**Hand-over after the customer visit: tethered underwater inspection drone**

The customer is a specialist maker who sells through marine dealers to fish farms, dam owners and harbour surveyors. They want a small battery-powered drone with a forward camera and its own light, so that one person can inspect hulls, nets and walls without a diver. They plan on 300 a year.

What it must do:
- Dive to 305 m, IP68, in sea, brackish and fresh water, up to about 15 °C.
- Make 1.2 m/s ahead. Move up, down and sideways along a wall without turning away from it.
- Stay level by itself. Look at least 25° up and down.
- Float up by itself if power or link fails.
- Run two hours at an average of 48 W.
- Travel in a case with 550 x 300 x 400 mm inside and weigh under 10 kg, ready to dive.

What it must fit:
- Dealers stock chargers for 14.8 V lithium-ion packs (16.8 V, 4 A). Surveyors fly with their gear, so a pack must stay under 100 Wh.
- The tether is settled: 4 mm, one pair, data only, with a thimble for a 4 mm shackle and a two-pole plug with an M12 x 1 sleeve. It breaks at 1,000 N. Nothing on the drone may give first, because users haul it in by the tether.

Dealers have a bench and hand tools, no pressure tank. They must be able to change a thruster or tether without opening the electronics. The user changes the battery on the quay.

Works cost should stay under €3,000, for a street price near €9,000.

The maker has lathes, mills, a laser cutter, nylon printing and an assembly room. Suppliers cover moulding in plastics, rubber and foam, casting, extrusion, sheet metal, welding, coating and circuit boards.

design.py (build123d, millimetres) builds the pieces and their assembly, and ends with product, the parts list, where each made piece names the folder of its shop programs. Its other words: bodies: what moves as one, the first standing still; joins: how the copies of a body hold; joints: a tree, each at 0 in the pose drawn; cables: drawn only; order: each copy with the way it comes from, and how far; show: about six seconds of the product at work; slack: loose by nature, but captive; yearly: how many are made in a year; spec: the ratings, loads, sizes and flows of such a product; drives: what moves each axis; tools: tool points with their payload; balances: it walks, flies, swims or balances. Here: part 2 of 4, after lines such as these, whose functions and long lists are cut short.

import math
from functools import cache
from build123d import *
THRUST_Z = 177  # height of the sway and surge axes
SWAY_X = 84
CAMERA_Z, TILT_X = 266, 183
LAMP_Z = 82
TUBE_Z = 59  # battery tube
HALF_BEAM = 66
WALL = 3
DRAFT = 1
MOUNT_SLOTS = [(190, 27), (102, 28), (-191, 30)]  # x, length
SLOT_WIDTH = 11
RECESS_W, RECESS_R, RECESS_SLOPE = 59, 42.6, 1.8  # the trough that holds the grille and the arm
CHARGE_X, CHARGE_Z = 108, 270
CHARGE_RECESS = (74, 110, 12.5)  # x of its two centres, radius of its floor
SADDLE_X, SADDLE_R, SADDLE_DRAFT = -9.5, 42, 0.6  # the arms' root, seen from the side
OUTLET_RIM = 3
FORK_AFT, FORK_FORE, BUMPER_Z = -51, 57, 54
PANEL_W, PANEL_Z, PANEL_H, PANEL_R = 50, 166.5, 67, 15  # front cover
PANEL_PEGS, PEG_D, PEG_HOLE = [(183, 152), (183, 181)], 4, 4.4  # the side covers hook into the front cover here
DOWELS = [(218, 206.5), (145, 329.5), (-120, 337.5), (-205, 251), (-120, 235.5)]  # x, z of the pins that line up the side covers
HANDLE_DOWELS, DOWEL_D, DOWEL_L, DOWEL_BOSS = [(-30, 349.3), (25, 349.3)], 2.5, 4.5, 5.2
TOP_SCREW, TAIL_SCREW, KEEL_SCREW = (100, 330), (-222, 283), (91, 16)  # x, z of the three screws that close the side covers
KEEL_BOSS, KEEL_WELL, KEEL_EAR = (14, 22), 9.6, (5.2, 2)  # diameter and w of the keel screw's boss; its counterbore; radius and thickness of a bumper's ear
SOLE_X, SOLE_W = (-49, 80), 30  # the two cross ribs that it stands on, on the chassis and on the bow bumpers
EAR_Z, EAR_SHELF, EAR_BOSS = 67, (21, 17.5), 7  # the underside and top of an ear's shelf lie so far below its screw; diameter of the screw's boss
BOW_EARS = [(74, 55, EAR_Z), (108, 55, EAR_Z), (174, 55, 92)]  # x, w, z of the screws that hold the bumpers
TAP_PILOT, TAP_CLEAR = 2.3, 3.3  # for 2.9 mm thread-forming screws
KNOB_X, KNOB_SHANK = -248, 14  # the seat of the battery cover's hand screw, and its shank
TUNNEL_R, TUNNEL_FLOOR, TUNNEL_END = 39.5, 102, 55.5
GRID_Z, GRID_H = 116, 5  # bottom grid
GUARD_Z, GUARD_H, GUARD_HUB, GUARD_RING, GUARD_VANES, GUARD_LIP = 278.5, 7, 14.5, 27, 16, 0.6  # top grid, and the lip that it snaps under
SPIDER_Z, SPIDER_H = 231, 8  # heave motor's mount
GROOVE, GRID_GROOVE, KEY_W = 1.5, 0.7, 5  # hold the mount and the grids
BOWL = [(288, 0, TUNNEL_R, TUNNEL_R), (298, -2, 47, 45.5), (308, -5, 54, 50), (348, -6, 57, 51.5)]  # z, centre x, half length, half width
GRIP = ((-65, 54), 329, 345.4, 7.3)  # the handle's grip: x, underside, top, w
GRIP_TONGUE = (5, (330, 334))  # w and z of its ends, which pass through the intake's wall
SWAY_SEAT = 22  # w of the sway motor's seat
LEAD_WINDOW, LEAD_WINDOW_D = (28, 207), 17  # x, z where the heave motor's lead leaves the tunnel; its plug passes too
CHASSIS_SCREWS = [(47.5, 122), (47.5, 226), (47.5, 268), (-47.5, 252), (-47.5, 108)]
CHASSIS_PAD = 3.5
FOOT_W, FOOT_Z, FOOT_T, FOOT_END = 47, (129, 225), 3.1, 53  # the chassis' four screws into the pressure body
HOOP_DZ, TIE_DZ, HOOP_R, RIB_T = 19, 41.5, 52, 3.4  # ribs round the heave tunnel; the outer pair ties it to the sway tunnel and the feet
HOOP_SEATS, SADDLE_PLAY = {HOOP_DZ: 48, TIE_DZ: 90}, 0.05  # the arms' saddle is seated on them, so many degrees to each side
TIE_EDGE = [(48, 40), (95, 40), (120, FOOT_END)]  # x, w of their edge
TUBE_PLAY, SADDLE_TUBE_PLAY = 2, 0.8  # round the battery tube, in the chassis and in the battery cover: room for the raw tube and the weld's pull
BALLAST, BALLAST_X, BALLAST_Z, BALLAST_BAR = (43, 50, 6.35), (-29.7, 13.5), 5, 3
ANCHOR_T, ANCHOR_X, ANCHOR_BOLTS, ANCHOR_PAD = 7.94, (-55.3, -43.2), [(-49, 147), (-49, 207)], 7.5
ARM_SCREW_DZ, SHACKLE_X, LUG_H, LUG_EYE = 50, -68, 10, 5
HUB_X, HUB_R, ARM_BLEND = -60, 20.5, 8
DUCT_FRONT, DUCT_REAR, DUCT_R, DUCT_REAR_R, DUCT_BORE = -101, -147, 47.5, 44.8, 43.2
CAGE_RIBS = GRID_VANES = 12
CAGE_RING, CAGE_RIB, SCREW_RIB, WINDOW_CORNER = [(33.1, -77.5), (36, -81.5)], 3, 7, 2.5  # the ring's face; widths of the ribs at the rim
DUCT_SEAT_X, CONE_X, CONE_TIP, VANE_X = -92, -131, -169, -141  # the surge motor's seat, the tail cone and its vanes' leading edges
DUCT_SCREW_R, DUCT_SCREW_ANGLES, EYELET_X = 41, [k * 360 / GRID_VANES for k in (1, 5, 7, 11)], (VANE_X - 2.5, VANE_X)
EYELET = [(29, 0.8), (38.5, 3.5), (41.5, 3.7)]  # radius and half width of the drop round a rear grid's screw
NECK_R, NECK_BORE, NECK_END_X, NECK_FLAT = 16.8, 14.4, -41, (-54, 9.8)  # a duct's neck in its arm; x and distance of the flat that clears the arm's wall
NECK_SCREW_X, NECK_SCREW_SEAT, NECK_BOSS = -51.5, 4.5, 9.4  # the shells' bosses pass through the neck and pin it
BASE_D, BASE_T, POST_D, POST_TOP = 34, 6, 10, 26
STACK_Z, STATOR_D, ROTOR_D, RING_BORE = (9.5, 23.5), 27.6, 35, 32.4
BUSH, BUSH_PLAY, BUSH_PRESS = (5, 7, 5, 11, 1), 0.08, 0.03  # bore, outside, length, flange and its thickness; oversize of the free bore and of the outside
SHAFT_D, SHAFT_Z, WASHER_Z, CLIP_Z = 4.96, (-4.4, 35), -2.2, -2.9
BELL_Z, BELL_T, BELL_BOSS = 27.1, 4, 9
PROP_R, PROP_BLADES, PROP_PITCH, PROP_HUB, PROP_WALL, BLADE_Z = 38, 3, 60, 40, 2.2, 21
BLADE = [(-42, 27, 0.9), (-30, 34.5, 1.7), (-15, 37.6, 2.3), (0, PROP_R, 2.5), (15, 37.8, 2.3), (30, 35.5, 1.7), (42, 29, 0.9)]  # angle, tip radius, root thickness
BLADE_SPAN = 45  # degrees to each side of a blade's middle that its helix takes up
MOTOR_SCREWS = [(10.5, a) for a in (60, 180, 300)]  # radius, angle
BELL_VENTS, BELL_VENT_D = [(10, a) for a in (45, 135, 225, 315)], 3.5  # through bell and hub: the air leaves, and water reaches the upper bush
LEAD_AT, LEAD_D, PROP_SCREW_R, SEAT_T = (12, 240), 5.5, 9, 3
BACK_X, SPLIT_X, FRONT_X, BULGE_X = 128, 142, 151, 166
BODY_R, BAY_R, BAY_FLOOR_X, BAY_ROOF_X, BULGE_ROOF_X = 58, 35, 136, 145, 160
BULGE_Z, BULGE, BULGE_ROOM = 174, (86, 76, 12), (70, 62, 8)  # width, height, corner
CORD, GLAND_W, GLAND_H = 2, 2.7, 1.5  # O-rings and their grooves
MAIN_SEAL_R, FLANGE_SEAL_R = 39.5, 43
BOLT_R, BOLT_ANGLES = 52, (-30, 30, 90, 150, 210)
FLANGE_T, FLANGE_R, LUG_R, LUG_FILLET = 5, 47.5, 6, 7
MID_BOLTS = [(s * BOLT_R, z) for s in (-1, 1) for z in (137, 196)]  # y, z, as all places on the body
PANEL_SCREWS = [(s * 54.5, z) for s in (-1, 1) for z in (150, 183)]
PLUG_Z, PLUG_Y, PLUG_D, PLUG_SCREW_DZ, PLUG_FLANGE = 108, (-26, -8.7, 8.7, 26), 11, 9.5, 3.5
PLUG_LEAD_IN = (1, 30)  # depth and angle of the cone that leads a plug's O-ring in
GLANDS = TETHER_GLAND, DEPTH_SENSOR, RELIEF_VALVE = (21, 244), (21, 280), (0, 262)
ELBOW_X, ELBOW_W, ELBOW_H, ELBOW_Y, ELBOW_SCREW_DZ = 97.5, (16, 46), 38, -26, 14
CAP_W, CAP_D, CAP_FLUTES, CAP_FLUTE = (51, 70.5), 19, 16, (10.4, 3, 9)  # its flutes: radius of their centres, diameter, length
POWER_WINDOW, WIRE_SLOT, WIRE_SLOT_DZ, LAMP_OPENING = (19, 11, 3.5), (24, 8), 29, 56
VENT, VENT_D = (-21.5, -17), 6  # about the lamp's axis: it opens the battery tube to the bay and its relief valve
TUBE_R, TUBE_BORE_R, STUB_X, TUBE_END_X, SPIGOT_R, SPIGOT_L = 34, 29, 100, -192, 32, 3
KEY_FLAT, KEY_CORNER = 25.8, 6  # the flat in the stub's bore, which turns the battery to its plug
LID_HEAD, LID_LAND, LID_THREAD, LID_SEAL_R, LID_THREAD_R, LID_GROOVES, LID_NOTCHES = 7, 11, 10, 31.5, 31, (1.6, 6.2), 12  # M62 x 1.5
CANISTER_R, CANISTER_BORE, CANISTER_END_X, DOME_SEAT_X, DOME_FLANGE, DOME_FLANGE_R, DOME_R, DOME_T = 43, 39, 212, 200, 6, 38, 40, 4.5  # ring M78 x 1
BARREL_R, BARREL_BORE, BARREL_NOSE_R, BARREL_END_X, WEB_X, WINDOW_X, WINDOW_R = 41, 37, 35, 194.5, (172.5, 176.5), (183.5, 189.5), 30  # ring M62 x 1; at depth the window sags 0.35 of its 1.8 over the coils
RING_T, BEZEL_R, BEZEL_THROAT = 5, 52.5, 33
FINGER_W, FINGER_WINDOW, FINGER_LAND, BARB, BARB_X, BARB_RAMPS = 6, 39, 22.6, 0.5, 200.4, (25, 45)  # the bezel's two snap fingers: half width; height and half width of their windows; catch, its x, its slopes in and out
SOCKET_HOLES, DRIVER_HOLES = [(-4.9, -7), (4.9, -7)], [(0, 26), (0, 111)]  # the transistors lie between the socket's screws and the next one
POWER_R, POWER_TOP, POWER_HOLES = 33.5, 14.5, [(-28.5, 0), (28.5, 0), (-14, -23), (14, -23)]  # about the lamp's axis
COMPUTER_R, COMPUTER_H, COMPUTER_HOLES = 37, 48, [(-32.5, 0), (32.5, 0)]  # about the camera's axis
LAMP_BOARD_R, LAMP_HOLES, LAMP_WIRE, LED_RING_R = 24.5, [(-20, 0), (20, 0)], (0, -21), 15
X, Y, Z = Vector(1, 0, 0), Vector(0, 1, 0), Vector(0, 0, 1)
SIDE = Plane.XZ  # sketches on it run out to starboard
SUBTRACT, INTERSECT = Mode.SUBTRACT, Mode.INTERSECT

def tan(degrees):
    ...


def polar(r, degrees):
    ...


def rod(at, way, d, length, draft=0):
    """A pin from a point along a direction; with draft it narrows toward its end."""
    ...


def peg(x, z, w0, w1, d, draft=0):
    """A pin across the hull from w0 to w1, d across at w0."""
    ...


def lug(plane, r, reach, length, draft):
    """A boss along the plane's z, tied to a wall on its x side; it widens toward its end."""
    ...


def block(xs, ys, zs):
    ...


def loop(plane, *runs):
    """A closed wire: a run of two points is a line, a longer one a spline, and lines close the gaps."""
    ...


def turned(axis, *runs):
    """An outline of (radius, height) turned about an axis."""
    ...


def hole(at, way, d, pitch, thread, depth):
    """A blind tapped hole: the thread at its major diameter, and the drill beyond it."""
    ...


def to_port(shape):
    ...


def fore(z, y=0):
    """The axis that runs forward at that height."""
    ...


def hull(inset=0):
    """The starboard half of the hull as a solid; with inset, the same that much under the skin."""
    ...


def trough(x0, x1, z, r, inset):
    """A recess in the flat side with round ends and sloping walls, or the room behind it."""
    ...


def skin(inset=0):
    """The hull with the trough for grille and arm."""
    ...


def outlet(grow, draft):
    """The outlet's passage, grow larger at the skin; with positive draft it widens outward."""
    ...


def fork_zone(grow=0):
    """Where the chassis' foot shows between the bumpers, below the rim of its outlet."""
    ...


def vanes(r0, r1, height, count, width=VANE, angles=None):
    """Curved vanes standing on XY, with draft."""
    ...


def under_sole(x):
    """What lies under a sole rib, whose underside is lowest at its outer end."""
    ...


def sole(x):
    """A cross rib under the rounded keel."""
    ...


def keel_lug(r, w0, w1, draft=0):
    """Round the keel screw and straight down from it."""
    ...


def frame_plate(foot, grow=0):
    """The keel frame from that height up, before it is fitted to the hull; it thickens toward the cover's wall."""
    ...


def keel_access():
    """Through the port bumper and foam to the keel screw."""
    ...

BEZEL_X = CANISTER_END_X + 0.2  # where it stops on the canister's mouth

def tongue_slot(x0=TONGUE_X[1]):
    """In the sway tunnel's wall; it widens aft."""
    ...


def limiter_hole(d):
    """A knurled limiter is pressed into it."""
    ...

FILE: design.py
def cage_window(angle):
    """The opening between two ribs of the inlet cage, from the rib at that angle on. It widens forward; a rib with a screw swells at the rim."""
    pitch, rims = 360 / CAGE_RIBS, []
    for x in (DUCT_FRONT, HUB_X):
        more = (x - DUCT_FRONT) * tan(0.7)

        def at(r, side, width=CAGE_RIB):
            return Vector(around(r, angle + pitch / 2 + side * (pitch / 2 - math.degrees(math.asin((width / 2 - more) / r))), x))

        inner, outer = HUB_R + 2 - more, DUCT_R - 3.4 + more
        corners = [at(outer, s, SCREW_RIB if (angle + (s + 1) * pitch / 2) % 360 in DUCT_SCREW_ANGLES else CAGE_RIB + 0.6) for s in (-1, 1)]
        knees = [at(CAGE_RING[0][0] + 1, s) for s in (-1, 1)]
        points = [corners[1], knees[1], at(inner, 1), at(inner, -1), knees[0], corners[0]]
        rim = Wire([Edge.make_three_point_arc(corners[0], at(outer, 0), corners[1]), *(Edge.make_line(a, b) for a, b in zip(points, points[1:]))])
        rims.append(Face(rim).fillet_2d(WINDOW_CORNER + more, rim.vertices().sort_by(lambda v: v.Y ** 2 + v.Z ** 2)[-2:]).outer_wire())
    return Solid.make_loft(rims, ruled=True)


def duct_room():
    """The duct's inside, behind the cage."""
    return turned(Axis.X, (0, DUCT_REAR - 1), (0, DUCT_SEAT_X), (BASE_D / 2 + 1, DUCT_SEAT_X), [(BASE_D / 2 + 1.5, -63.3), (31, -79), (39, -91.5), (DUCT_BORE - 0.55, DUCT_FRONT - 0.5)], (DUCT_BORE, DUCT_REAR - 1))


def around(r, angle, x):
    """A point at that radius and angle about the X axis, the angle counted from +y."""
    return (x, *polar(r, angle))


def duct_bosses(grow=0):
    """For the rear grid's screws."""
    boss = lug(Plane((EYELET_X[1], DUCT_SCREW_R, 0), x_dir=Y, z_dir=X), 2.2 + grow, 3, 51, 0.55)
    return [boss.rotate(Axis.X, a) for a in DUCT_SCREW_ANGLES]


def seat_holes(seat):
    """What a motor needs in the plate that it stands on: its pilot, three screws and its lead."""
    places = [((0, 0), BUSH[3] + 0.6), (polar(*LEAD_AT), LEAD_D + 1), *((polar(*at), limiter_hole(3)) for at in MOTOR_SCREWS)]
    return [seat * rod((*at, 0), -Z, d, SEAT_T + 0.5) for at, d in places]


DUCT_SEAT = Plane((DUCT_SEAT_X, 0, 0), x_dir=Y, z_dir=-X)


def neck_hole(length=2 * HUB_R):
    return rod((NECK_SCREW_X, 0, -HUB_R), Z, NECK_BOSS + 0.55, length)


def make_duct():
    """Drawn about the X axis, as the starboard duct; the port one is turned over."""
    (inner, _), (outer, _), (flat_x, flat) = *CAGE_RING, NECK_FLAT
    with BuildPart() as duct:
        add(turned(Axis.X, (0, HUB_X), [(HUB_R, HUB_X), (33, -74.5), (42.2, -88), (DUCT_R, DUCT_FRONT)], [(DUCT_R, DUCT_FRONT), (46.6, -125), (DUCT_REAR_R, DUCT_REAR)], (0, DUCT_REAR)))
        add([cage_window(k * 360 / CAGE_RIBS) for k in range(CAGE_RIBS)], mode=SUBTRACT)
        add([turned(Axis.X, *CAGE_RING, (outer + 0.25, DUCT_SEAT_X), (inner - 0.3, DUCT_SEAT_X)), rod((HUB_X, 0, 0), X, 2 * NECK_R, NECK_END_X - HUB_X, 0.55)])
        add(duct_room().cut(*duct_bosses()), mode=SUBTRACT)
        add([rod(around(DUCT_SCREW_R, a, EYELET_X[1]), X, 1.8, 8, 0.7) for a in DUCT_SCREW_ANGLES], mode=SUBTRACT)
        add(rod((DUCT_SEAT_X + SEAT_T, 0, 0), X, 2 * NECK_BORE, NECK_END_X - DUCT_SEAT_X, -0.5), mode=SUBTRACT)
        add(Solid.extrude(Face(loop(Plane.XY.offset(-HUB_R), (flat_x, -HUB_R), (flat_x, -flat - 0.3), (NECK_END_X, -flat), (NECK_END_X, -HUB_R))), Z * 2 * HUB_R), mode=SUBTRACT)
        add([neck_hole(), *seat_holes(DUCT_SEAT)], mode=SUBTRACT)
    return duct.part


def tail_cone(inside):
    nose = [(20.2, VANE_X), (18.8, -149), (14, -159), (6.5, -166.8), (0, CONE_TIP)]
    if inside:
        return turned(Axis.X, (0, CONE_X), (17.8, CONE_X), [(r * 0.87, x + 2.5 * (1 - r / 20.2)) for r, x in nose])
    return turned(Axis.X, (0, CONE_X), (20, CONE_X), nose)


def grid_screw_holes():
    return [rod(around(DUCT_SCREW_R, a, EYELET_X[0]), *size) for a in DUCT_SCREW_ANGLES for size in ((X, 2.5, EYELET_X[1] - EYELET_X[0]), (-X, 4.5, 9, -2))]


def make_rear_grid():
    rear = DUCT_REAR
    with BuildPart() as grid:
        add(turned(Axis.X, (TUNNEL_R - 0.4, VANE_X), (TUNNEL_R - 0.2, rear), (DUCT_BORE - 0.2, rear), (DUCT_BORE - 1, DUCT_FRONT - 3), (TUNNEL_R + 0.3, DUCT_FRONT - 3)))  # it lines the nozzle
        edges = [(VANE_X, TUNNEL_R + 1), (VANE_X, 13)], [(rear, TUNNEL_R + 1), (rear - 11, 13)]
        vane = Solid.make_loft([Wire.make_polygon([(xa, ra, -t), (xb, rb, -t), (xb, rb, t), (xa, ra, t)]) for ((xa, ra), (xb, rb)), t in zip(edges, (1.25, 0.95))], ruled=True)
        add([vane.rotate(Axis.X, k * 360 / GRID_VANES) for k in range(GRID_VANES)])
        add(tail_cone(False))
        add(tail_cone(True), mode=SUBTRACT)
        drop = Solid.make_loft([loop(at_x(x), *((r, t - thin) for r, t in EYELET), *((r, thin - t) for r, t in EYELET[::-1])) for x, thin in ((VANE_X, 0), (rear + 0.3, 0.15))], ruled=True)
        add([drop.rotate(Axis.X, a) for a in DUCT_SCREW_ANGLES])
        add(grid_screw_holes() + duct_bosses(0.25), mode=SUBTRACT)
    return grid.part


# ================================================================ chassis: both tunnels, the intake and the forked foot
SWAY_SEAT_PLANE = Plane((SWAY_X, -SWAY_SEAT, THRUST_Z), x_dir=X, z_dir=Y)
HEAVE_SEAT = Plane((0, 0, SPIDER_Z + SPIDER_H))
TUNNEL_GROOVES = [(GRID_Z, GRID_H, GRID_GROOVE), (SPIDER_Z, SPIDER_H, GROOVE), (GUARD_Z, GUARD_H, GROOVE)]  # z, height, depth
STARBOARD = block((-300, 300), (0, -120), (-20, 400))


def bowl(grow):
    """The intake's funnel, grown by that much."""
    return Solid.make_loft([Wire.make_ellipse(a + grow, b + grow, Plane((x, 0, z - grow * (z < 300)), x_dir=X, z_dir=Z)) for z, x, a, b in BOWL], ruled=True)


def make_handle_grip():
    """The blue underside of the handle; the side covers close its hollow top."""
    (x0, x1), under, top, w = GRIP
    with BuildPart() as grip:
        with BuildSketch(at_x(x0)):
            with Locations((0, (under + top) / 2)):
                Rectangle(2 * w, top - under)
            fillet(vertices().group_by(Axis.Y)[0], 5)
            chamfer(vertices().group_by(Axis.Y)[-1], 1)
        extrude(amount=x1 - x0)
        add(bowl(-0.3), mode=INTERSECT)
        add(block((x0, x1), (-GRIP_TONGUE[0], GRIP_TONGUE[0]), GRIP_TONGUE[1]))
        add(block((x0 + 9, x1 - 9), (2.5 - w, w - 2.5), (under + 3.5, top)), mode=SUBTRACT)
    return grip.part


def grip_windows():
    w, (z0, z1) = GRIP_TONGUE
    return web(GRIP[0][0] - 5, GRIP[0][1] + 5, z0 - 0.25, z1 + 0.25, 0, w + 0.2, 1.5)


def wrap(grow):
    """The wall that straddles the battery tube and turns the jet out to the side."""
    r = TUBE_R + TUBE_PLAY + 0.1 + grow
    runs = [[(-polar(r, a)[0], TUBE_Z + polar(r, a)[1]) for a in (90, 68, 45, 22, 0)], [(-r, TUBE_Z), (-r - 0.5, 38), (-r - 2.3, 21), (-r - 9.5, 8)]]
    return Solid.extrude(Face(loop(Plane.YZ.offset(-60), *runs, (-r - 9.5, -3), (1, -3), (1, TUBE_Z + r))), X * 120)


def under_floor(z):
    """All that lies under a floor which rises outward by the draft."""
    return Solid.extrude(Face(loop(Plane.YZ.offset(-60), (60, z - 60 * tan(DRAFT)), (-60, z + 60 * tan(DRAFT)), (-60, z - 20), (60, z - 20))), X * 120)


def heave_bore():
    profile = [(0, TUNNEL_FLOOR - 2), (TUNNEL_R, TUNNEL_FLOOR - 2)]
    for z, h, deep in TUNNEL_GROOVES:
        profile += [(TUNNEL_R, z - 0.3), (TUNNEL_R + deep, z - 0.15), (TUNNEL_R + deep, z + h + 0.15), (TUNNEL_R, z + h + 0.3)]
    lip, top = TUNNEL_R + GROOVE - GUARD_LIP, BOWL[0][0] + 3
    return turned(Axis.Z, *profile[:-1], (lip, profile[-1][1]), (lip, top), (0, top)).cut(under_floor(TUNNEL_FLOOR))


def drafted(points, w0, w1, shrink):
    """An outline in the side view whose corners each move by their (dx, dz) in shrink between w0 and w1."""
    return Solid.make_loft([loop(SIDE.offset(w0), *points), loop(SIDE.offset(w1), *[(x + dx, z + dz) for (x, z), (dx, dz) in zip(points, shrink)])], ruled=True)


def web(x0, x1, z0, z1, w0, w1, draft=0.6):
    """A rectangular rib that narrows from w0 to w1."""
    d = abs(w1 - w0) * tan(draft)
    return drafted([(x0, z0), (x1, z0), (x1, z1), (x0, z1)], w0, w1, [(d, d), (-d, d), (-d, -d), (d, -d)])


def foot(z):
    """Ties the sway tunnel to the pressure body."""
    s, rear = math.copysign(1, z - THRUST_Z), BACK_X - FOOT_T - 0.5
    points = [(BACK_X, z + 5.5 * s), (rear, z + 5.5 * s), (rear, z - 6 * s), (SWAY_X + 31, THRUST_Z + 27 * s), (SWAY_X + 33.3, THRUST_Z + 23.8 * s), (BACK_X, z - 7.4 * s)]
    return drafted(points, 0, FOOT_END, [(0, -0.55 * s), (0.56, -0.55 * s), (0.56, -0.2 * s), (0.4, -0.4 * s), (-0.4, 0.4 * s), (0, 0.9 * s)])


def hoop(dz):
    """A level rib round the heave tunnel, from the tether's anchor to the sway tunnel; an outer one runs on to the foot."""
    r, seat = RECESS_W - WALL - (abs(dz) + RIB_T / 2) * tan(SADDLE_DRAFT) - SADDLE_PLAY, HOOP_SEATS[abs(dz)]
    start, end = (-math.sqrt(r ** 2 - ANCHOR_T ** 2 / 4), -ANCHOR_T / 2), polar(r, 180 + seat)
    with BuildPart() as rib:
        with BuildSketch(Plane.XY.offset(THRUST_Z + dz - RIB_T)):
            with BuildLine():
                ThreePointArc(start, polar(r, 180 + seat / 2), end)
                if abs(dz) == TIE_DZ:
                    edge = [end, *((x, -w) for x, w in TIE_EDGE), (BACK_X - 1, -FOOT_END), (BACK_X - 1, 0)]
                else:
                    edge = [(HOOP_R, 0)]
                    ThreePointArc(end, (0, -HOOP_R), edge[0])
                Polyline(*edge, (0, 0), (0, start[1]), start)
            make_face()
        extrude(amount=2 * RIB_T, dir=Z)
        add(web(-60, BACK_X + 5, THRUST_Z + dz - RIB_T / 2, THRUST_Z + dz + RIB_T / 2, 0, RECESS_W, 0.55), mode=INTERSECT)
    return rib.part


def fork():
    low, high = block((-70, 70), (1, -80), (-5, 78)), block((-70, 70), (1, -80), (78, 130))
    with BuildPart() as part:
        add(outlet(OUTLET_RIM, 0.6).intersect(low).solids() + outlet(OUTLET_RIM, -0.6).intersect(high).solids())
        add(fork_zone().cut(hull(WALL)).intersect(STARBOARD).solids())
        add(hull(), mode=INTERSECT)
        add(outlet(0, -0.6).intersect(wrap(0)).solids(), mode=SUBTRACT)
        add([web(x - 0.7, x + 0.7, 8, 50, 0, 44, -0.6).intersect(wrap(1.5))[0].intersect(outlet(1.5, 0))[0] for x in (-13, 3, 27)])  # ribs over the ballast
    return part.part


def wall_hollow():
    """Cores the wall that the two tunnels share."""
    x = SWAY_X / 2
    return turned(fore(THRUST_Z), (0, x - 1), (8.5, x - 0.8), (8.5, x + 0.8), (0, x + 1))


def keel_slots():
    """Each ballast plate shows through one."""
    middle, half = sum(BALLAST_X) / 2, BALLAST_BAR / 2
    return [web(*xs, -3, BALLAST_Z + 1, -1, BALLAST[1] / 2 - 4) for xs in ((FORK_AFT + 4, middle - half), (middle + half, BALLAST_X[1] + BALLAST[0] / 2 - 2))]


def ballast_pocket():
    return web(-70, BALLAST_X[1] + BALLAST[0] / 2 + 0.5, BALLAST_Z - 0.27, BALLAST_Z + BALLAST[2] + 0.5, 0, BALLAST[1] / 2 + 0.3)


@cache
def chassis_shell():
    """What the two halves have in common."""
    with BuildPart() as half:
        add(rod((0, 0, BOWL[0][0] - 2), -Z, 2 * (TUNNEL_R + WALL), 195).cut(under_floor(TUNNEL_FLOOR - 2.5)).fuse(bowl(WALL)))
        add(hull(WALL + 0.5).fuse(block((-50, 50), (0, -50), (80, 260))), mode=INTERSECT)
        add(fork())
        add(sole(SOLE_X[0]))
        add(bowl(0), mode=SUBTRACT)
        add([foot(z) for z in FOOT_Z] + [peg(SWAY_X, THRUST_Z, 0, TUNNEL_END, 2 * (TUNNEL_R + 3.6), 0.55)])
        add([web(x0, x1, THRUST_Z - TIE_DZ, THRUST_Z + TIE_DZ, *ws) for x0, x1, ws in ((ANCHOR_X[0] + 1.3, -TUNNEL_R - 1, (ANCHOR_T / 2, ANCHOR_PAD)), (TUNNEL_R + 1, SWAY_X, (0, 2)))])
        for dz in (-TIE_DZ, -HOOP_DZ, HOOP_DZ, TIE_DZ):
            add(hoop(dz))
        for cut in (heave_bore(), grip_windows(), wall_hollow(), outlet(0, 0.6).cut(wrap(WALL)), rod((-70, 0, TUBE_Z), X, 2 * (TUBE_R + TUBE_PLAY), 140)):
            add(cut, mode=SUBTRACT)
        add([ballast_pocket(), *keel_slots(), under_sole(SOLE_X[0]), tongue_slot()], mode=SUBTRACT)
        keys = [block((-KEY_W / 2 - 0.2, KEY_W / 2 + 0.2), (-TUNNEL_R, -50), (z - 0.15, z + h + 0.15)) for z, h, _ in TUNNEL_GROOVES]
        add(keys + [peg(x, z, 0, 12, 4.5) for x, z in ANCHOR_BOLTS] + [rod((BACK_X, -FOOT_W, z), -X, 4.5, 4) for z in FOOT_Z], mode=SUBTRACT)
    return half.part


def chassis_bosses(length, bore):
    shapes = []
    for x, z in CHASSIS_SCREWS:
        root = math.copysign(TUNNEL_R + GROOVE, x)
        shapes.append(peg(x, z, 0, length, 8, DRAFT).fuse(web(min(x, root), max(x, root), z - 1.4, z + 1.4, 0, min(length, 8))).cut(peg(x, z, 0, length, bore, -0.6), heave_bore()))
    return shapes


def make_starboard_chassis():
    with BuildPart() as half:
        add(chassis_shell())
        add(chassis_bosses(11, TAP_PILOT))
        add([peg(SWAY_X, THRUST_Z, SWAY_SEAT, 0, 2 * TUNNEL_R - 0.4, -0.55), peg(SWAY_X, THRUST_Z, SWAY_SEAT, 60, 2 * TUNNEL_R - 0.4, -0.55)], mode=SUBTRACT)
        add(SWAY_SEAT_PLANE * motor_seat(TUNNEL_R + 1, 9))
        add([peg(*LEAD_WINDOW, 13, 45, LEAD_WINDOW_D, -0.6), peg(SWAY_X, THRUST_Z - TUNNEL_R - 1.5, TUNNEL_END - 9, 60, LEAD_D + 2.5, -DRAFT)], mode=SUBTRACT)
    return half.part


def make_port_chassis():
    with BuildPart() as half:
        add(chassis_shell())
        add(chassis_bosses(CHASSIS_PAD, TAP_CLEAR))
        add(peg(SWAY_X, THRUST_Z, 0, 60, 2 * TUNNEL_R, -0.55), mode=SUBTRACT)
    return to_port(half.part)


def motor_seat(reach, depth):
    """A plate for a motor on three struts, under z = 0. The lead is laid in through a slot, so that its plug stays on."""
    slot = Face.make_rect(12, LEAD_D + 0.6, Plane((LEAD_AT[0] + 6, 0, 0), x_dir=X, z_dir=-Z))
    with BuildPart() as seat:
        add(rod((0, 0, 0), -Z, BASE_D + 4, depth, DRAFT))
        with BuildSketch(Plane.XY.rotated((180, 0, 0))):
            with PolarLocations((reach + BASE_D / 2) / 2, 3, 30):
                Rectangle(reach - BASE_D / 2, 3)
        extrude(amount=depth, taper=2)
        add([rod((0, 0, -SEAT_T), -Z, BASE_D - 1.5, depth, -DRAFT), *seat_holes(Plane.XY)], mode=SUBTRACT)
        add(Solid.extrude_taper(slot, -Z * depth, -DRAFT).rotate(Axis.Z, LEAD_AT[1]), mode=SUBTRACT)
    return seat.part


def grid_ring(height, groove):
    """The rim that lies in a groove of the heave tunnel, without its key."""
    outer = TUNNEL_R + groove - 0.15
    return rod((0, 0, 0), Z, 2 * outer, height, 1.2).cut(rod((0, 0, 0), Z, 2 * outer - 4, height, -1.2))


def grid_key(height):
    return Solid.extrude_taper(Face.make_rect(KEY_W, 3.4, Plane((0, -TUNNEL_R - 1.6, 0))), Z * height, DRAFT)


def make_heave_mount():
    with BuildPart() as mount:
        add([grid_ring(SPIDER_H, GROOVE).mirror(Plane.XY), grid_key(SPIDER_H).mirror(Plane.XY), motor_seat(TUNNEL_R + 0.5, SPIDER_H)])
    return mount.part


def make_tunnel_grid():
    """Half of the round grid at the tunnel's foot. Its bar is parted, so that it springs out of its groove when the motor is changed."""
    with BuildPart() as grid:
        add([grid_ring(GRID_H, GRID_GROOVE), rod((0, 0, 0), Z, 22, GRID_H, DRAFT).cut(rod((0, 0, 0), Z, 18, GRID_H, -DRAFT)), *vanes(10, TUNNEL_R - 0.5, GRID_H, 0, 2, range(-168, -25, 26))])
        add([Solid.extrude_taper(Face.make_rect(TUNNEL_R - 1.8, 4.2, Plane((s * (TUNNEL_R / 2 + 0.4), 0, 0))), Z * GRID_H, DRAFT) for s in (-1, 1)])
        add(Solid.make_loft([Wire.make_rect(100, 100, Plane((0, 49.9 - z * tan(DRAFT), z))) for z in (0, GRID_H)], ruled=True), mode=SUBTRACT)
        add(grid_key(GRID_H))
    return grid.part


def make_top_grid():
    """The finger guard over the heave propeller. It lies on a ledge, and is prised out from under its lip when the motor is changed."""
    with BuildPart() as grid:
        add([grid_ring(GUARD_H, GROOVE), rod((0, 0, 0), Z, 2 * GUARD_HUB, GUARD_H, DRAFT), *vanes(GUARD_HUB - 1, TUNNEL_R + 0.4, GUARD_H, GUARD_VANES, 2.2)])
        add(rod((0, 0, 0), Z, 2 * GUARD_RING + 1.6, GUARD_H - 2, DRAFT).cut(rod((0, 0, 0), Z, 2 * GUARD_RING - 1.6, GUARD_H, -DRAFT)))
        add(rod((0, 0, 0), Z, 2 * GUARD_HUB - 4.4, GUARD_H - 2, DRAFT), mode=SUBTRACT)
        add(grid_key(GUARD_H))
    return grid.part


def make_ballast_plate():
    with BuildPart() as plate:
        with BuildSketch():
            RectangleRounded(*BALLAST[:2], 2)
        extrude(amount=BALLAST[2])
    return plate.part


def anchor_outline():
    aft, fwd = ANCHOR_X
    with BuildSketch() as outline:
        with Locations(((aft + fwd) / 2, 0)):
            RectangleRounded(fwd - aft, 2 * ARM_SCREW_DZ + 12, 2)
        with Locations((SHACKLE_X + 6, 0)):
            RectangleRounded(24, LUG_H, 2)
        fillet([v for v in outline.vertices() if abs(v.X - aft) < 1e-6 and abs(v.Y) < LUG_H], 0.5)
    return outline.sketch


def make_tether_anchor():
    """Drawn flat: x as in the product, y up from the surge axes, z through the plate."""
    with BuildPart() as anchor:
        extrude(anchor_outline(), amount=ANCHOR_T)
        add([rod((x, z - THRUST_Z, 0), Z, 4.5, ANCHOR_T) for x, z in ANCHOR_BOLTS] + [rod((SHACKLE_X, -LUG_H, ANCHOR_T / 2), Y, LUG_EYE, 2 * LUG_H)], mode=SUBTRACT)
        add([rod((ANCHOR_X[0], s * ARM_SCREW_DZ, ANCHOR_T / 2), X, 4, 20) for s in (-1, 1)], mode=SUBTRACT)
    return anchor.part


# ================================================================ buoyancy foam
# A side block fills the upper tail, passes over the pressure body, runs down the bow and back along the keel.
FOAM_TAIL_X, FOAM_STEP_X, FOAM_GAP = -202, 193, 0.4
FOAM_DENSITY = 320  # kg/m3: subsea grade of rigid closed-cell polyurethane; it crushes at 7 MPa, 2.3 times the 3.1 MPa of 305 m, and its bulk modulus is 170 MPa
FOAM_OUTLINE = [(FOAM_TAIL_X, 221), (120, 221), (120, 232), (127, 232), (127, 294), (162, 294), (162, 54), (126, 54), (126, 92), (120, 92), (120, 133), (91, 133), (91, 101), (57, 101), (46, 107),
                (35, 117), (26, 133), (-11, 133), (-11, 100), (30, 80), (45, 70), (59, 56), (59, -5), (192, -5), (192, 203), (214, 203), (214, 350), (57, 350), (52, 322), (36, 314), (20, 303),
                (-30, 303), (-46, 314), (-62, 322), (-68, 350), (FOAM_TAIL_X, 350)]


def foam_hollows(port):
    """Room for the heave tunnel and its outlet, the pressure body with its barrels, tube and plugs, the front cover, and what is fixed in the top slots;
    to port for the tether and the glands, to starboard for the charging elbow. Between the bezel's fingers and its skirt the foam keeps it from turning."""
    body = [(0, BACK_X - 1.5), (BODY_R + 0.6, BACK_X - 0.5), (BODY_R + 0.6, 160.5)]
    skirt = turned(fore(CAMERA_Z), (0, 188), (CANISTER_R, 188), (CANISTER_R + 2.8, 193), (CANISTER_R + 2.8, 220), (0, 220))
    keys = [block((180, BEZEL_X - 0.6), (-FINGER_W - 0.5, -50), (CAMERA_Z + s * (FINGER_WINDOW + 0.5), CAMERA_Z + s * 50)) for s in (-1, 1)]
    side = [web(-90, 60, 215, 235, 0, 70, DRAFT), web(58, 96, 215, 250, 0, 36, DRAFT), web(93, 130, 231, 291, 0, 33, DRAFT)] if port else [web(92.5, 130, 249.5, 290.5, 0, 70, DRAFT)]
    return [rod((0, 0, 97), Z, 2 * (TUNNEL_R + WALL + 0.8), 193), bowl(WALL + 0.6), outlet(OUTLET_RIM + 0.6, -DRAFT), web(-52.5, 52.5, 215, 274, 0, 12, DRAFT), web(-90, -50, 215, 235, 0, 12, DRAFT), web(-20, 56, 80, 135, 0, 24, DRAFT),
            turned(fore(CAMERA_Z), *body, (CANISTER_R + 0.6, 161.2), (CANISTER_R + 0.6, 220), (0, 220)), skirt.cut(*keys),
            turned(fore(LAMP_Z), *body, (BARREL_R + 0.6, 161.2), (BARREL_R + 0.6, 200), (0, 200)),
            rod((0, 0, TUBE_Z), X, 2 * TUBE_R + 5, BACK_X), web(155, FOAM_STEP_X + 1.6, 105, 243, 0, PANEL_W + 1.4, DRAFT), web(85, 130, 100.5, 116, 0, 38, DRAFT),
            *(web(x - length / 2 - 3, x + length / 2 + 3, 308, 355, 0, SLOT_WIDTH, 2) for x, length in MOUNT_SLOTS), *side]


def foam_pockets(port):
    """Room for what stands in from the cover and its bumper."""
    x0, x1, r = CHARGE_RECESS
    return [keel_access() if port else trough(x0, x1, CHARGE_Z, r + 1, WALL + FOAM_GAP), keel_lug(KEEL_BOSS[0] / 2 + FOAM_GAP, -1, KEEL_BOSS[1] + 1, DRAFT), frame_plate(-8, 0.7),
            lug(Plane((TOP_SCREW[0], 1, TOP_SCREW[1]), x_dir=Z, z_dir=-Y), 6.5, 20, 70, DRAFT),
            *(web(x - 6, x + 6, z - EAR_SHELF[0] - 2, z + 6, w - 6, 70, -DRAFT) for x, w, z in BOW_EARS), *(peg(x, z, 44, 70, PEG_D + 1, -DRAFT) for x, z in PANEL_PEGS),
            *(peg(x, z, -1, 70, DOWEL_BOSS + 1.2, -DRAFT) for x, z in DOWELS)]


def foam_blank():
    """The block's outline, narrowing outward by the draft."""
    corners = [Vector(p) for p in FOAM_OUTLINE]
    inward = [Z.cross(b - a).normalized() for a, b in zip(corners, corners[1:] + corners[:1])]
    return drafted(FOAM_OUTLINE, 0, HALF_BEAM, [tuple((a + b) * (HALF_BEAM * tan(DRAFT) / (1 + a.dot(b))))[:2] for a, b in zip(inward[-1:] + inward, inward)])

def side_foam(port):
    with BuildPart() as foam:
        add(foam_blank())
        add(skin(WALL + FOAM_GAP), mode=INTERSECT)
        for cut in foam_hollows(port) + foam_pockets(port):
            add(cut, mode=SUBTRACT)
    return foam.part


def make_starboard_foam():
    return side_foam(False)


def make_port_foam():
    return to_port(side_foam(True))


def make_front_foam():
    x0, half = BULGE_X + 0.2, PANEL_W - WALL - 0.2
    with BuildPart() as foam:
        with BuildSketch(Plane.YZ.offset(x0)):
            with Locations((0, (LAMP_Z + CAMERA_Z) / 2)):
                RectangleRounded(2 * half, 132, 8)
            with Locations((0, LAMP_Z)):
                Circle(BARREL_R + 0.2, mode=SUBTRACT)
            with Locations((0, CAMERA_Z)):
                Circle(CANISTER_R + 0.2, mode=SUBTRACT)
        extrude(amount=FOAM_STEP_X - x0, taper=DRAFT)
        with BuildSketch(Plane.YZ.offset(FOAM_STEP_X)):
            with Locations((0, PANEL_Z)):
                RectangleRounded(2 * half - 2, PANEL_H - 2 * WALL - 0.2, PANEL_R - WALL)
        extrude(amount=35, taper=DRAFT)
        add(hull(WALL + 0.25), mode=INTERSECT)
        mirror(about=Plane.XZ)
    return foam.part


# ================================================================ thruster motors
BASE_OUTSIDE = [(POST_D / 2 - 0.4, POST_TOP), (POST_D / 2, POST_TOP - 0.4), (POST_D / 2, STACK_Z[0]), (6.5, STACK_Z[0]), (6.5, BASE_T), (BASE_D / 2 - 0.4, BASE_T), (BASE_D / 2, BASE_T - 0.4)]
BASE_FOOT = [(BASE_D / 2 - 0.4, 0), (BASE_D / 2, 0.4)]


def make_stator_base():
    with BuildPart() as base:
        add(turned(Axis.Z, (0, POST_TOP), *BASE_OUTSIDE, *BASE_FOOT[::-1], (0, 0)))
        add(rod((0, 0, 0), Z, BUSH[1], POST_TOP), mode=SUBTRACT)
        add([rod((*polar(*at), 0), Z, 3, BASE_T) for at in MOTOR_SCREWS] + [rod((*polar(*LEAD_AT), 0), Z, LEAD_D + 0.5, BASE_T)], mode=SUBTRACT)
    return base.part


SHAFT_SEAT_D, SHAFT_CHAMFER, CLIP_GROOVE = 5.03, 0.3, (4, CLIP_Z - 0.05, CLIP_Z + 0.7)  # DIN 6799 4


def make_motor_shaft():
    r, seat, (z0, z1), (groove, g0, g1), c = SHAFT_D / 2, SHAFT_SEAT_D / 2, SHAFT_Z, CLIP_GROOVE, SHAFT_CHAMFER
    with BuildPart() as shaft:
        add(turned(Axis.Z, (0, z0), (r - c, z0), (r, z0 + c), (r, g0), (groove / 2, g0), (groove / 2, g1), (r, g1), (r, BELL_Z), (seat, BELL_Z + 0.4), (seat, z1 - c), (seat - c, z1), (0, z1)))
    return shaft.part


BELL_TOP, BELL_SKIRT, BELL_RECESS_R, BELL_BORE = BELL_Z + BELL_T, BELL_Z - 2.6, 14, 5
BELL_UNDER = [(RING_BORE / 2 - 0.33, BELL_SKIRT), (RING_BORE / 2 - 0.03, BELL_SKIRT + 0.3), (RING_BORE / 2 - 0.03, BELL_Z), (ROTOR_D / 2, BELL_Z)]
BELL_OVER = [(BELL_BOSS / 2 - 0.4, SHAFT_Z[1]), (BELL_BOSS / 2, SHAFT_Z[1] - 0.4), (BELL_BOSS / 2, BELL_TOP), (ROTOR_D / 2 - 0.4, BELL_TOP), (ROTOR_D / 2, BELL_TOP - 0.4)]


def make_rotor_bell():
    with BuildPart() as bell:
        add(turned(Axis.Z, (0, BELL_Z), (BELL_RECESS_R, BELL_Z), (BELL_RECESS_R, BELL_SKIRT), *BELL_UNDER, *BELL_OVER[::-1], (0, SHAFT_Z[1])))
        add([rod((0, 0, BELL_Z), Z, BELL_BORE, 10)] + [rod((s * PROP_SCREW_R, 0, BELL_Z), Z, 3, BELL_T) for s in (-1, 1)], mode=SUBTRACT)
        add([rod((*polar(*at), BELL_Z), Z, BELL_VENT_D, BELL_T) for at in BELL_VENTS], mode=SUBTRACT)
    return bell.part


def blade_plane(angle, hand):
    """The plane through the axis at that angle, with its origin on the blade's helix."""
    way = Vector(*polar(1, angle))
    return Plane((0, 0, BLADE_Z + hand * angle * PROP_PITCH / 360), x_dir=way, z_dir=way.cross(Z))


def hub_line(r, hand, z=None):
    """Round the hub: along each blade's root and back between two blades, or level at z."""
    edges, pitch = [], 360 / PROP_BLADES
    for k in range(PROP_BLADES):
        for a0, a1, rise in ((-BLADE_SPAN, BLADE_SPAN, hand), (BLADE_SPAN, pitch - BLADE_SPAN, -hand)):
            points = [(*polar(r, k * pitch + a0 + (a1 - a0) * n / 8), z or BLADE_Z + rise * (n / 4 - 1) * BLADE_SPAN * PROP_PITCH / 360) for n in range(9)]
            edges.append(Edge.make_spline(points))
    return Wire(edges)


def propeller(hand):
    r, root, top = PROP_HUB / 2, PROP_HUB / 2 - 1, BELL_TOP
    blade = Solid.make_loft([loop(blade_plane(a, hand), (root, -t / 2), (tip, -0.45), (tip, 0.45), (root, t / 2)) for a, tip, t in BLADE])
    with BuildPart() as prop:
        add(Solid.make_loft([hub_line(r - 0.1, hand, 7), hub_line(r + 0.3, hand), hub_line(r - 0.1, hand, top + 3)], ruled=True))  # widest at the mould's parting
        add(turned(Axis.Z, (ROTOR_D / 2 + 0.55, 8), (r + 1, 8), (r + 1, top), (r - 1.2, top + PROP_WALL), (BELL_BOSS / 2 + 0.1, top + PROP_WALL), (BELL_BOSS / 2 + 0.1, top), (ROTOR_D / 2 + 0.2, top)), mode=INTERSECT)
        add([blade.rotate(Axis.Z, k * 360 / PROP_BLADES) for k in range(PROP_BLADES)])
        add([rod((s * PROP_SCREW_R, 0, top), Z, 3.4, PROP_WALL) for s in (-1, 1)] + [rod((*polar(*at), top), Z, BELL_VENT_D, PROP_WALL) for at in BELL_VENTS], mode=SUBTRACT)
    return prop.part


def make_right_propeller():
    return propeller(1)


def make_left_propeller():
    return propeller(-1)


# ================================================================ pressure body
def at_x(x):
    """A plane across the drone, on which places are (y, z)."""
    return Plane.YZ.offset(x)


def track(r):
    """The body's outline, at that radius round the lamp's and the camera's axes."""
    with BuildSketch() as outline:
        with Locations((0, (LAMP_Z + CAMERA_Z) / 2)):
            SlotCenterToCenter(CAMERA_Z - LAMP_Z, 2 * r, rotation=90)
    return outline.sketch


def slab(face, x0, x1):
    return Solid.extrude((at_x(x0) * face).face(), X * (x1 - x0))


def ring(x0, x1, r0, r1, z, y=0):
    return turned(fore(z, y), (r0, x0), (r1, x0), (r1, x1), (r0, x1))


CANISTER_BOLTS = [(polar(BOLT_R, a)[0], CAMERA_Z + polar(BOLT_R, a)[1]) for a in BOLT_ANGLES]
BARREL_BOLTS = [(y, LAMP_Z + CAMERA_Z - z) for y, z in CANISTER_BOLTS]
BODY_BOLTS = CANISTER_BOLTS + BARREL_BOLTS + MID_BOLTS
PLUG_SCREWS = [(y, PLUG_Z + s * PLUG_SCREW_DZ) for y in PLUG_Y for s in (-1, 1)]
ELBOW_SCREWS = [(ELBOW_Y, CHARGE_Z + s * ELBOW_SCREW_DZ) for s in (-1, 1)]
FOOT_SCREWS = [(s * FOOT_W, z) for s in (-1, 1) for z in FOOT_Z]
BOARD_SCREWS = [(y + u, PLUG_Z + v) for y in PLUG_Y for u, v in DRIVER_HOLES] + [(u, LAMP_Z + v) for u, v in POWER_HOLES]
SOCKET_SCREWS = [(y + u, PLUG_Z + v) for y in PLUG_Y for u, v in SOCKET_HOLES]
BAY_SCREWS = BOARD_SCREWS + SOCKET_SCREWS
SPIGOT_SEAT, FLOOR_T, PLUG_MOUTH = 2 * SPIGOT_R + 0.15, BAY_FLOOR_X - BACK_X, PLUG_D + 2 * PLUG_LEAD_IN[0] * tan(PLUG_LEAD_IN[1])
COMPUTER_SCREWS = [(u, CAMERA_Z + v) for u, v in COMPUTER_HOLES]
# Blind threads: diameter, pitch, depth of the thread, depth of the drill
BOLT_THREAD, FOOT_THREAD, PLUG_THREAD, BOARD_THREAD = (4, 0.7, 8.5, 10), (4, 0.7, 8.2, 9.5), (3, 0.5, 5.4, 6.3), (2.5, 0.45, 5.3, 6.1)


def keyed_bore():
    """The stub's bore, with a flat at the bottom."""
    with BuildSketch() as outline:
        Circle(TUBE_BORE_R)
        split(bisect_by=Plane.XZ.offset(KEY_FLAT), keep=Keep.BOTTOM)
        fillet(vertices().group_by(Axis.Y)[0], KEY_CORNER)
    return outline.sketch


def make_body_back():
    with BuildPart() as back:
        add(slab(track(BODY_R), BACK_X, SPLIT_X))
        add(rod((STUB_X, 0, TUBE_Z), X, 2 * TUBE_R, BACK_X - STUB_X))
        with BuildSketch(at_x(STUB_X)):
            with Locations((0, TUBE_Z)):
                add(keyed_bore())
        extrude(amount=BACK_X - STUB_X, mode=SUBTRACT)
        add(rod((STUB_X, 0, TUBE_Z), X, SPIGOT_SEAT, SPIGOT_L), mode=SUBTRACT)
        add([slab(track(BAY_R), BAY_FLOOR_X, SPLIT_X), slab(track(MAIN_SEAL_R + GLAND_W / 2) - track(MAIN_SEAL_R - GLAND_W / 2), SPLIT_X - GLAND_H, SPLIT_X)], mode=SUBTRACT)
        with BuildSketch(at_x(BACK_X)):
            with Locations((0, TUBE_Z)):
                RectangleRounded(*POWER_WINDOW)
            with Locations([(y, PLUG_Z) for y in PLUG_Y]):
                Circle(PLUG_D / 2)
            with Locations(*GLANDS):
                Circle(5)  # M10
            with Locations((ELBOW_Y, CHARGE_Z)):
                Circle(ELBOW_BORE[0] / 2)
            with Locations((VENT[0], LAMP_Z + VENT[1])):
                Circle(VENT_D / 2)
        extrude(amount=FLOOR_T, mode=SUBTRACT)
        add([rod((BACK_X, y, PLUG_Z), X, PLUG_MOUTH, *PLUG_LEAD_IN) for y in PLUG_Y], mode=SUBTRACT)
        add([hole((SPLIT_X, *at), -X, *BOLT_THREAD) for at in BODY_BOLTS] + [hole((BAY_FLOOR_X, *at), -X, *BOARD_THREAD) for at in BAY_SCREWS], mode=SUBTRACT)
        add([hole((BACK_X, *at), X, *FOOT_THREAD) for at in FOOT_SCREWS] + [hole((BACK_X, *at), X, *PLUG_THREAD) for at in PLUG_SCREWS + ELBOW_SCREWS], mode=SUBTRACT)
    return back.part


def make_body_front():
    with BuildPart() as front:
        add(slab(track(BODY_R), SPLIT_X, FRONT_X))
        with BuildSketch(at_x(FRONT_X)):
            with Locations((0, BULGE_Z)):
                RectangleRounded(*BULGE)
        extrude(amount=BULGE_X - FRONT_X)
        add(slab(track(BAY_R), SPLIT_X, BAY_ROOF_X), mode=SUBTRACT)
        with BuildSketch(at_x(SPLIT_X)):
            with Locations((0, BULGE_Z)):
                RectangleRounded(*BULGE_ROOM)
        extrude(amount=BULGE_ROOF_X - SPLIT_X, mode=SUBTRACT)
        with BuildSketch(at_x(SPLIT_X)):
            with Locations((0, LAMP_Z)):
                Circle(LAMP_OPENING / 2)
            with Locations([(0, CAMERA_Z + s * WIRE_SLOT_DZ) for s in (-1, 1)]):
                SlotOverall(*WIRE_SLOT)
            with Locations(BODY_BOLTS):
                Circle(4.5 / 2)
            with Locations(PANEL_SCREWS + COMPUTER_SCREWS):
                Circle(1.5)  # M3
        extrude(amount=FRONT_X - SPLIT_X, mode=SUBTRACT)
        add([ring(FRONT_X - GLAND_H, FRONT_X, FLANGE_SEAL_R - GLAND_W / 2, FLANGE_SEAL_R + GLAND_W / 2, z) for z in (LAMP_Z, CAMERA_Z)], mode=SUBTRACT)
    return front.part


@cache
def flange_outline():
    with BuildSketch() as outline:
        Circle(FLANGE_R)
        with Locations([polar(BOLT_R, a) for a in BOLT_ANGLES]):
            Circle(LUG_R)
        fillet([v for v in outline.vertices() if abs(Vector(v).length - FLANGE_R) < 1e-3 and abs(v.Y) > 1], LUG_FILLET)
        Circle(FLANGE_SEAL_R - 3, mode=SUBTRACT)
    return outline.sketch


WINDOW_RELIEF = 1.2  # so much of a window's rim stands free in the thread's relief; the dome's mould parts there


def window_mouth(seat, r, thick, end):
    """A barrel's bore from its end to the window's seat: the ring's thread, its relief and the O-ring groove. Heights from the flange."""
    groove, top = seat + (thick - GLAND_W) / 2 - 0.4, seat + thick
    return [(r + 1, end), (r + 1, top + 1.3), (r + 1.2, top + 1.3), (r + 1.2, top - WINDOW_RELIEF), (r + 0.1, top - WINDOW_RELIEF), (r + 0.1, groove + GLAND_W), (r + GLAND_H, groove + GLAND_W), (r + GLAND_H, groove), (r + 0.1, groove), (r + 0.1, seat)]


def barrel(profile):
    """A turned housing on a flange with five lugs; it stands on z = 0."""
    with BuildPart() as part:
        add(turned(Axis.Z, *profile))
        extrude(flange_outline(), amount=FLANGE_T)
        add([rod((*polar(BOLT_R, a), 0), Z, 4.5, FLANGE_T) for a in BOLT_ANGLES], mode=SUBTRACT)
    return part.part


CANISTER_L, DOME_SEAT, LEDGE_R, LEDGE_T = CANISTER_END_X - FRONT_X, DOME_SEAT_X - FRONT_X, 31.5, 5
SNAP_Z, SNAP_R = (CANISTER_L - 11, CANISTER_L - 14), CANISTER_R - 0.6  # the bezel's groove
CANISTER_OUTSIDE = [(CANISTER_R - 0.8, CANISTER_L), (CANISTER_R, CANISTER_L - 0.8), (CANISTER_R, SNAP_Z[0]), (SNAP_R, SNAP_Z[0]), (SNAP_R, SNAP_Z[1]), (CANISTER_R, SNAP_Z[1]), (CANISTER_R, FLANGE_T)]
CANISTER_MOUTH = [*window_mouth(DOME_SEAT, DOME_FLANGE_R, DOME_FLANGE, CANISTER_L), (LEDGE_R, DOME_SEAT), (LEDGE_R, DOME_SEAT - LEDGE_T)]
CANISTER_ROOM = [(CANISTER_BORE + 0.5, 0), (CANISTER_BORE, 0.5), (CANISTER_BORE, DOME_SEAT - LEDGE_T)]
BARREL_L, WEB, WINDOW_SEAT, WINDOW_T, LED_ROOM_R = BARREL_END_X - FRONT_X, [x - FRONT_X for x in WEB_X], WINDOW_X[0] - FRONT_X, WINDOW_X[1] - WINDOW_X[0], 25.5
BARREL_OUTSIDE = [(BARREL_NOSE_R - 0.8, BARREL_L), (BARREL_NOSE_R, BARREL_L - 0.8), (BARREL_NOSE_R, 31), (BARREL_R, 25), (BARREL_R, FLANGE_T)]
BARREL_MOUTH = [*window_mouth(WINDOW_SEAT, WINDOW_R, WINDOW_T, BARREL_L), (LED_ROOM_R, WINDOW_SEAT), (LED_ROOM_R, WEB[1])]
BARREL_ROOM = [(BARREL_BORE + 0.5, 0), (BARREL_BORE, 0.5), (BARREL_BORE, WEB[0])]
BARREL_WIRE, BARREL_WIRE_D = (-LAMP_WIRE[0], -LAMP_WIRE[1]), 7  # the barrel is fitted upside down


def make_camera_canister():
    return barrel([*CANISTER_ROOM, *CANISTER_MOUTH[::-1], *CANISTER_OUTSIDE, (CANISTER_R, 0)])


def make_lamp_barrel():
    with BuildPart() as part:
        add(barrel([*BARREL_ROOM, (0, WEB[0]), (0, WEB[1]), *BARREL_MOUTH[::-1], *BARREL_OUTSIDE, (BARREL_R, 0)]))
        add([rod((*at, WEB[0]), Z, 2.5, 4) for at in LAMP_HOLES] + [rod((*BARREL_WIRE, WEB[0]), Z, BARREL_WIRE_D, 4)], mode=SUBTRACT)
    return part.part


DOME_RING, LAMP_RING, RING_PIN, RING_CHAMFER = (DOME_FLANGE_R + 1, 33.2), (WINDOW_R + 1, 26), (2, 3), 0.7  # outside and inside radii; the pin spanner's holes


def ring_pins(outer, inner):
    return [(s * (outer + inner - 0.6) / 2, 0, RING_T) for s in (-1, 1)]


def window_ring(outer, inner):
    c = RING_CHAMFER
    with BuildPart() as part:
        add(turned(Axis.Z, (inner, 0), (outer - c, 0), (outer, c), (outer, RING_T - c), (outer - c, RING_T), (inner, RING_T)))
        add([rod(at, -Z, *RING_PIN) for at in ring_pins(outer, inner)], mode=SUBTRACT)
    return part.part


def make_dome_ring():
    return window_ring(*DOME_RING)


def make_lamp_ring():
    return window_ring(*LAMP_RING)


def make_camera_dome():
    """Its centre of curvature lies on the tilt axis."""
    below = DOME_SEAT_X - TILT_X
    with BuildPart() as dome:
        with Locations((0, 0, -below)):
            Sphere(DOME_R)
        add(block((-50, 50), (-50, 50), (-70, 0)), mode=SUBTRACT)
        add(turned(Axis.Z, (0, 0), (DOME_FLANGE_R - 0.7, 0), (DOME_FLANGE_R - 0.06, 1), (DOME_FLANGE_R, DOME_FLANGE - WINDOW_RELIEF), (DOME_FLANGE_R - 0.03, DOME_FLANGE), (0, DOME_FLANGE)))
        with Locations((0, 0, -below)):
            Sphere(DOME_R - DOME_T, mode=SUBTRACT)
    return dome.part


WINDOW_EDGE, WINDOW_L = [(WINDOW_R - 0.6, 0), (WINDOW_R, 1), (WINDOW_R, WINDOW_T)], WINDOW_T + RING_T
WINDOW_NOSE = [(LAMP_RING[1] - 0.8, WINDOW_L), (LAMP_RING[1] - 0.3, WINDOW_L - 0.5), (LAMP_RING[1] - 0.3, WINDOW_T)]  # it ends flush with its ring


def make_lamp_window():
    with BuildPart() as window:
        add(turned(Axis.Z, (0, 0), *WINDOW_EDGE, *WINDOW_NOSE[::-1], (0, WINDOW_L)))
    return window.part


TUBE_L, LID_L, LID_PITCH, LID_RELIEF = STUB_X - TUBE_END_X, LID_LAND + LID_THREAD, 1.5, 3
TUBE_MOUTH = [(LID_SEAL_R + 0.6, 0), (LID_SEAL_R, 1.2), (LID_SEAL_R, LID_LAND), (LID_THREAD_R, LID_LAND), (LID_THREAD_R, LID_L), (LID_THREAD_R + 0.2, LID_L), (LID_THREAD_R + 0.2, LID_L + LID_RELIEF), (TUBE_BORE_R, LID_L + LID_RELIEF)]
TUBE_END = [(TUBE_R - 0.5, 0), (TUBE_R, 0.5)]  # it leads the chassis and the battery cover on
TUBE_SPIGOT = [(SPIGOT_R - 0.5, TUBE_L + SPIGOT_L - 0.2), (SPIGOT_R, TUBE_L + SPIGOT_L - 0.7), (SPIGOT_R, TUBE_L), (TUBE_R, TUBE_L)]


def make_battery_tube():
    """Along z from its open end."""
    with BuildPart() as tube:
        add(turned(Axis.Z, *TUBE_END[::-1], *TUBE_MOUTH, (TUBE_BORE_R, TUBE_SPIGOT[0][1]), *TUBE_SPIGOT))
    return tube.part


LID_LAND_R, LID_ROOT_R, LID_HOLLOW, LID_PINS, KNOB_THREAD = LID_SEAL_R - 0.08, LID_SEAL_R - GLAND_H, (24, 6), (20, 5, 4), (10, 1.5, 13.5, 16)
LID_RECESS = (22, 1)  # diameter and depth of the hand screw's seat
LID_NOTCH = (37, 8, LID_HEAD - 1.5)  # radius of their centres, diameter, depth
LID_PLUG = [(LID_THREAD_R - 1, LID_L), (LID_THREAD_R, LID_L - 1), (LID_THREAD_R, LID_LAND + 2), (LID_ROOT_R - 0.1, LID_LAND + 2), (LID_ROOT_R - 0.1, LID_LAND - 0.5), (LID_LAND_R, LID_LAND - 0.5),
            *(p for z in LID_GROOVES[::-1] for p in ((LID_LAND_R, z + GLAND_W), (LID_ROOT_R, z + GLAND_W), (LID_ROOT_R, z), (LID_LAND_R, z))), (LID_LAND_R, 0), (TUBE_R, 0)]
LID_RIM = [(TUBE_R - 0.8, -LID_HEAD), (TUBE_R, 0.8 - LID_HEAD)]


def make_battery_lid():
    """z = 0 on the tube's end."""
    with BuildPart() as lid:
        add(turned(Axis.Z, (0, LID_L), *LID_PLUG, *LID_RIM[::-1], (0, -LID_HEAD)))
        add(rod((0, 0, LID_L), -Z, 2 * LID_HOLLOW[0], LID_HOLLOW[1]), mode=SUBTRACT)
        add([rod((*polar(LID_NOTCH[0], k * 360 / LID_NOTCHES), -LID_HEAD), Z, *LID_NOTCH[1:]) for k in range(LID_NOTCHES)], mode=SUBTRACT)
        add([rod((s * LID_PINS[0], 0, -LID_HEAD), Z, *LID_PINS[1:]) for s in (-1, 1)] + [hole((0, 0, -LID_HEAD), Z, *KNOB_THREAD), rod((0, 0, -LID_HEAD), Z, *LID_RECESS)], mode=SUBTRACT)
    return lid.part


KNOB_R, KNOB_H, KNOB_HOLLOW, KNOB_BAR, KNOB_CORNER = 14, 9, (11.5, 5.5), 4, 2.5  # its head; radius and depth of the hollow, and the bar across it
SHANK_L = TUBE_END_X - LID_HEAD + LID_RECESS[1] - KNOB_X  # the hand screw tightens on the lid, not on the cover
HAND_SCREW_L, KNOB_RELIEF = SHANK_L + 10, (4, 2.5)  # radius and width of the thread's relief
KNOB_STEM = [(KNOB_THREAD[0] / 2 - 1, -HAND_SCREW_L), (KNOB_THREAD[0] / 2, 1 - HAND_SCREW_L), (KNOB_THREAD[0] / 2, -SHANK_L - KNOB_RELIEF[1]), (KNOB_RELIEF[0], -SHANK_L - KNOB_RELIEF[1]),
             (KNOB_RELIEF[0], -SHANK_L), (KNOB_SHANK / 2 - 0.4, -SHANK_L), (KNOB_SHANK / 2, 0.4 - SHANK_L), (KNOB_SHANK / 2, 0), (KNOB_R - 1, 0), (KNOB_R, 1)]
KNOB_CROWN = [(KNOB_R - 1.5, KNOB_H), (KNOB_R, KNOB_H - 1.5)]


def knob_hollow():
    """To one side of the bar."""
    with BuildSketch() as outline:
        Circle(KNOB_HOLLOW[0])
        split(bisect_by=Plane.XZ.offset(KNOB_BAR / 2))
        fillet(vertices().group_by(Axis.Y)[-1], KNOB_CORNER)
    return outline.sketch


def make_hand_screw():
    """Of acetal, so that it neither seizes in the lid nor corrodes it. z = 0 under its head."""
    with BuildPart() as screw:
        add(turned(Axis.Z, (0, -HAND_SCREW_L), *KNOB_STEM, *KNOB_CROWN[::-1], (0, KNOB_H)))
        with BuildSketch(Plane.XY.offset(KNOB_H)):
            with PolarLocations(0, 2):
                add(knob_hollow())
        extrude(amount=-KNOB_HOLLOW[1], mode=SUBTRACT)
    return screw.part


ELBOW_CORNER, ELBOW_SEAL_R, ELBOW_GLAND, ELBOW_BORE, SOCKET_THREAD = 3, 6.75, (2.1, 1.1), (8, 22), (12, 1, 11, 25)


def make_charge_elbow():
    with BuildPart() as elbow:
        with BuildSketch(at_x(ELBOW_X)):
            with Locations((-sum(ELBOW_W) / 2, CHARGE_Z)):
                RectangleRounded(ELBOW_W[1] - ELBOW_W[0], ELBOW_H, ELBOW_CORNER)
            with Locations(ELBOW_SCREWS):
                Circle(1.7, mode=SUBTRACT)
        extrude(amount=BACK_X - ELBOW_X)
        add([rod((BACK_X, ELBOW_Y, CHARGE_Z), -X, *ELBOW_BORE), hole((CHARGE_X, -ELBOW_W[1], CHARGE_Z), Y, *SOCKET_THREAD),
             ring(BACK_X - ELBOW_GLAND[1], BACK_X, ELBOW_SEAL_R - ELBOW_GLAND[0] / 2, ELBOW_SEAL_R + ELBOW_GLAND[0] / 2, CHARGE_Z, ELBOW_Y)], mode=SUBTRACT)
    return elbow.part


CAP_L, CAP_THREAD = CAP_W[1] - CAP_W[0], (14, 1, 12, 15)
CAP_FOOT, CAP_CROWN = [(CAP_D / 2 - 0.4, 0), (CAP_D / 2, 0.4)], [(CAP_D / 2 - 1, CAP_L), (CAP_D / 2, CAP_L - 1)]


def make_charge_cap():
    with BuildPart() as cap:
        add(turned(Axis.Z, (0, 0), *CAP_FOOT, *CAP_CROWN[::-1], (0, CAP_L)))
        add(hole((0, 0, 0), Z, *CAP_THREAD), mode=SUBTRACT)
        add([rod((*polar(CAP_FLUTE[0], k * 360 / CAP_FLUTES), CAP_L), -Z, *CAP_FLUTE[1:]) for k in range(CAP_FLUTES)], mode=SUBTRACT)
    return cap.part


# ================================================================ boards and their pads
BOARD_HOLE, COMPUTER_HOLE = 2.7, 3.2
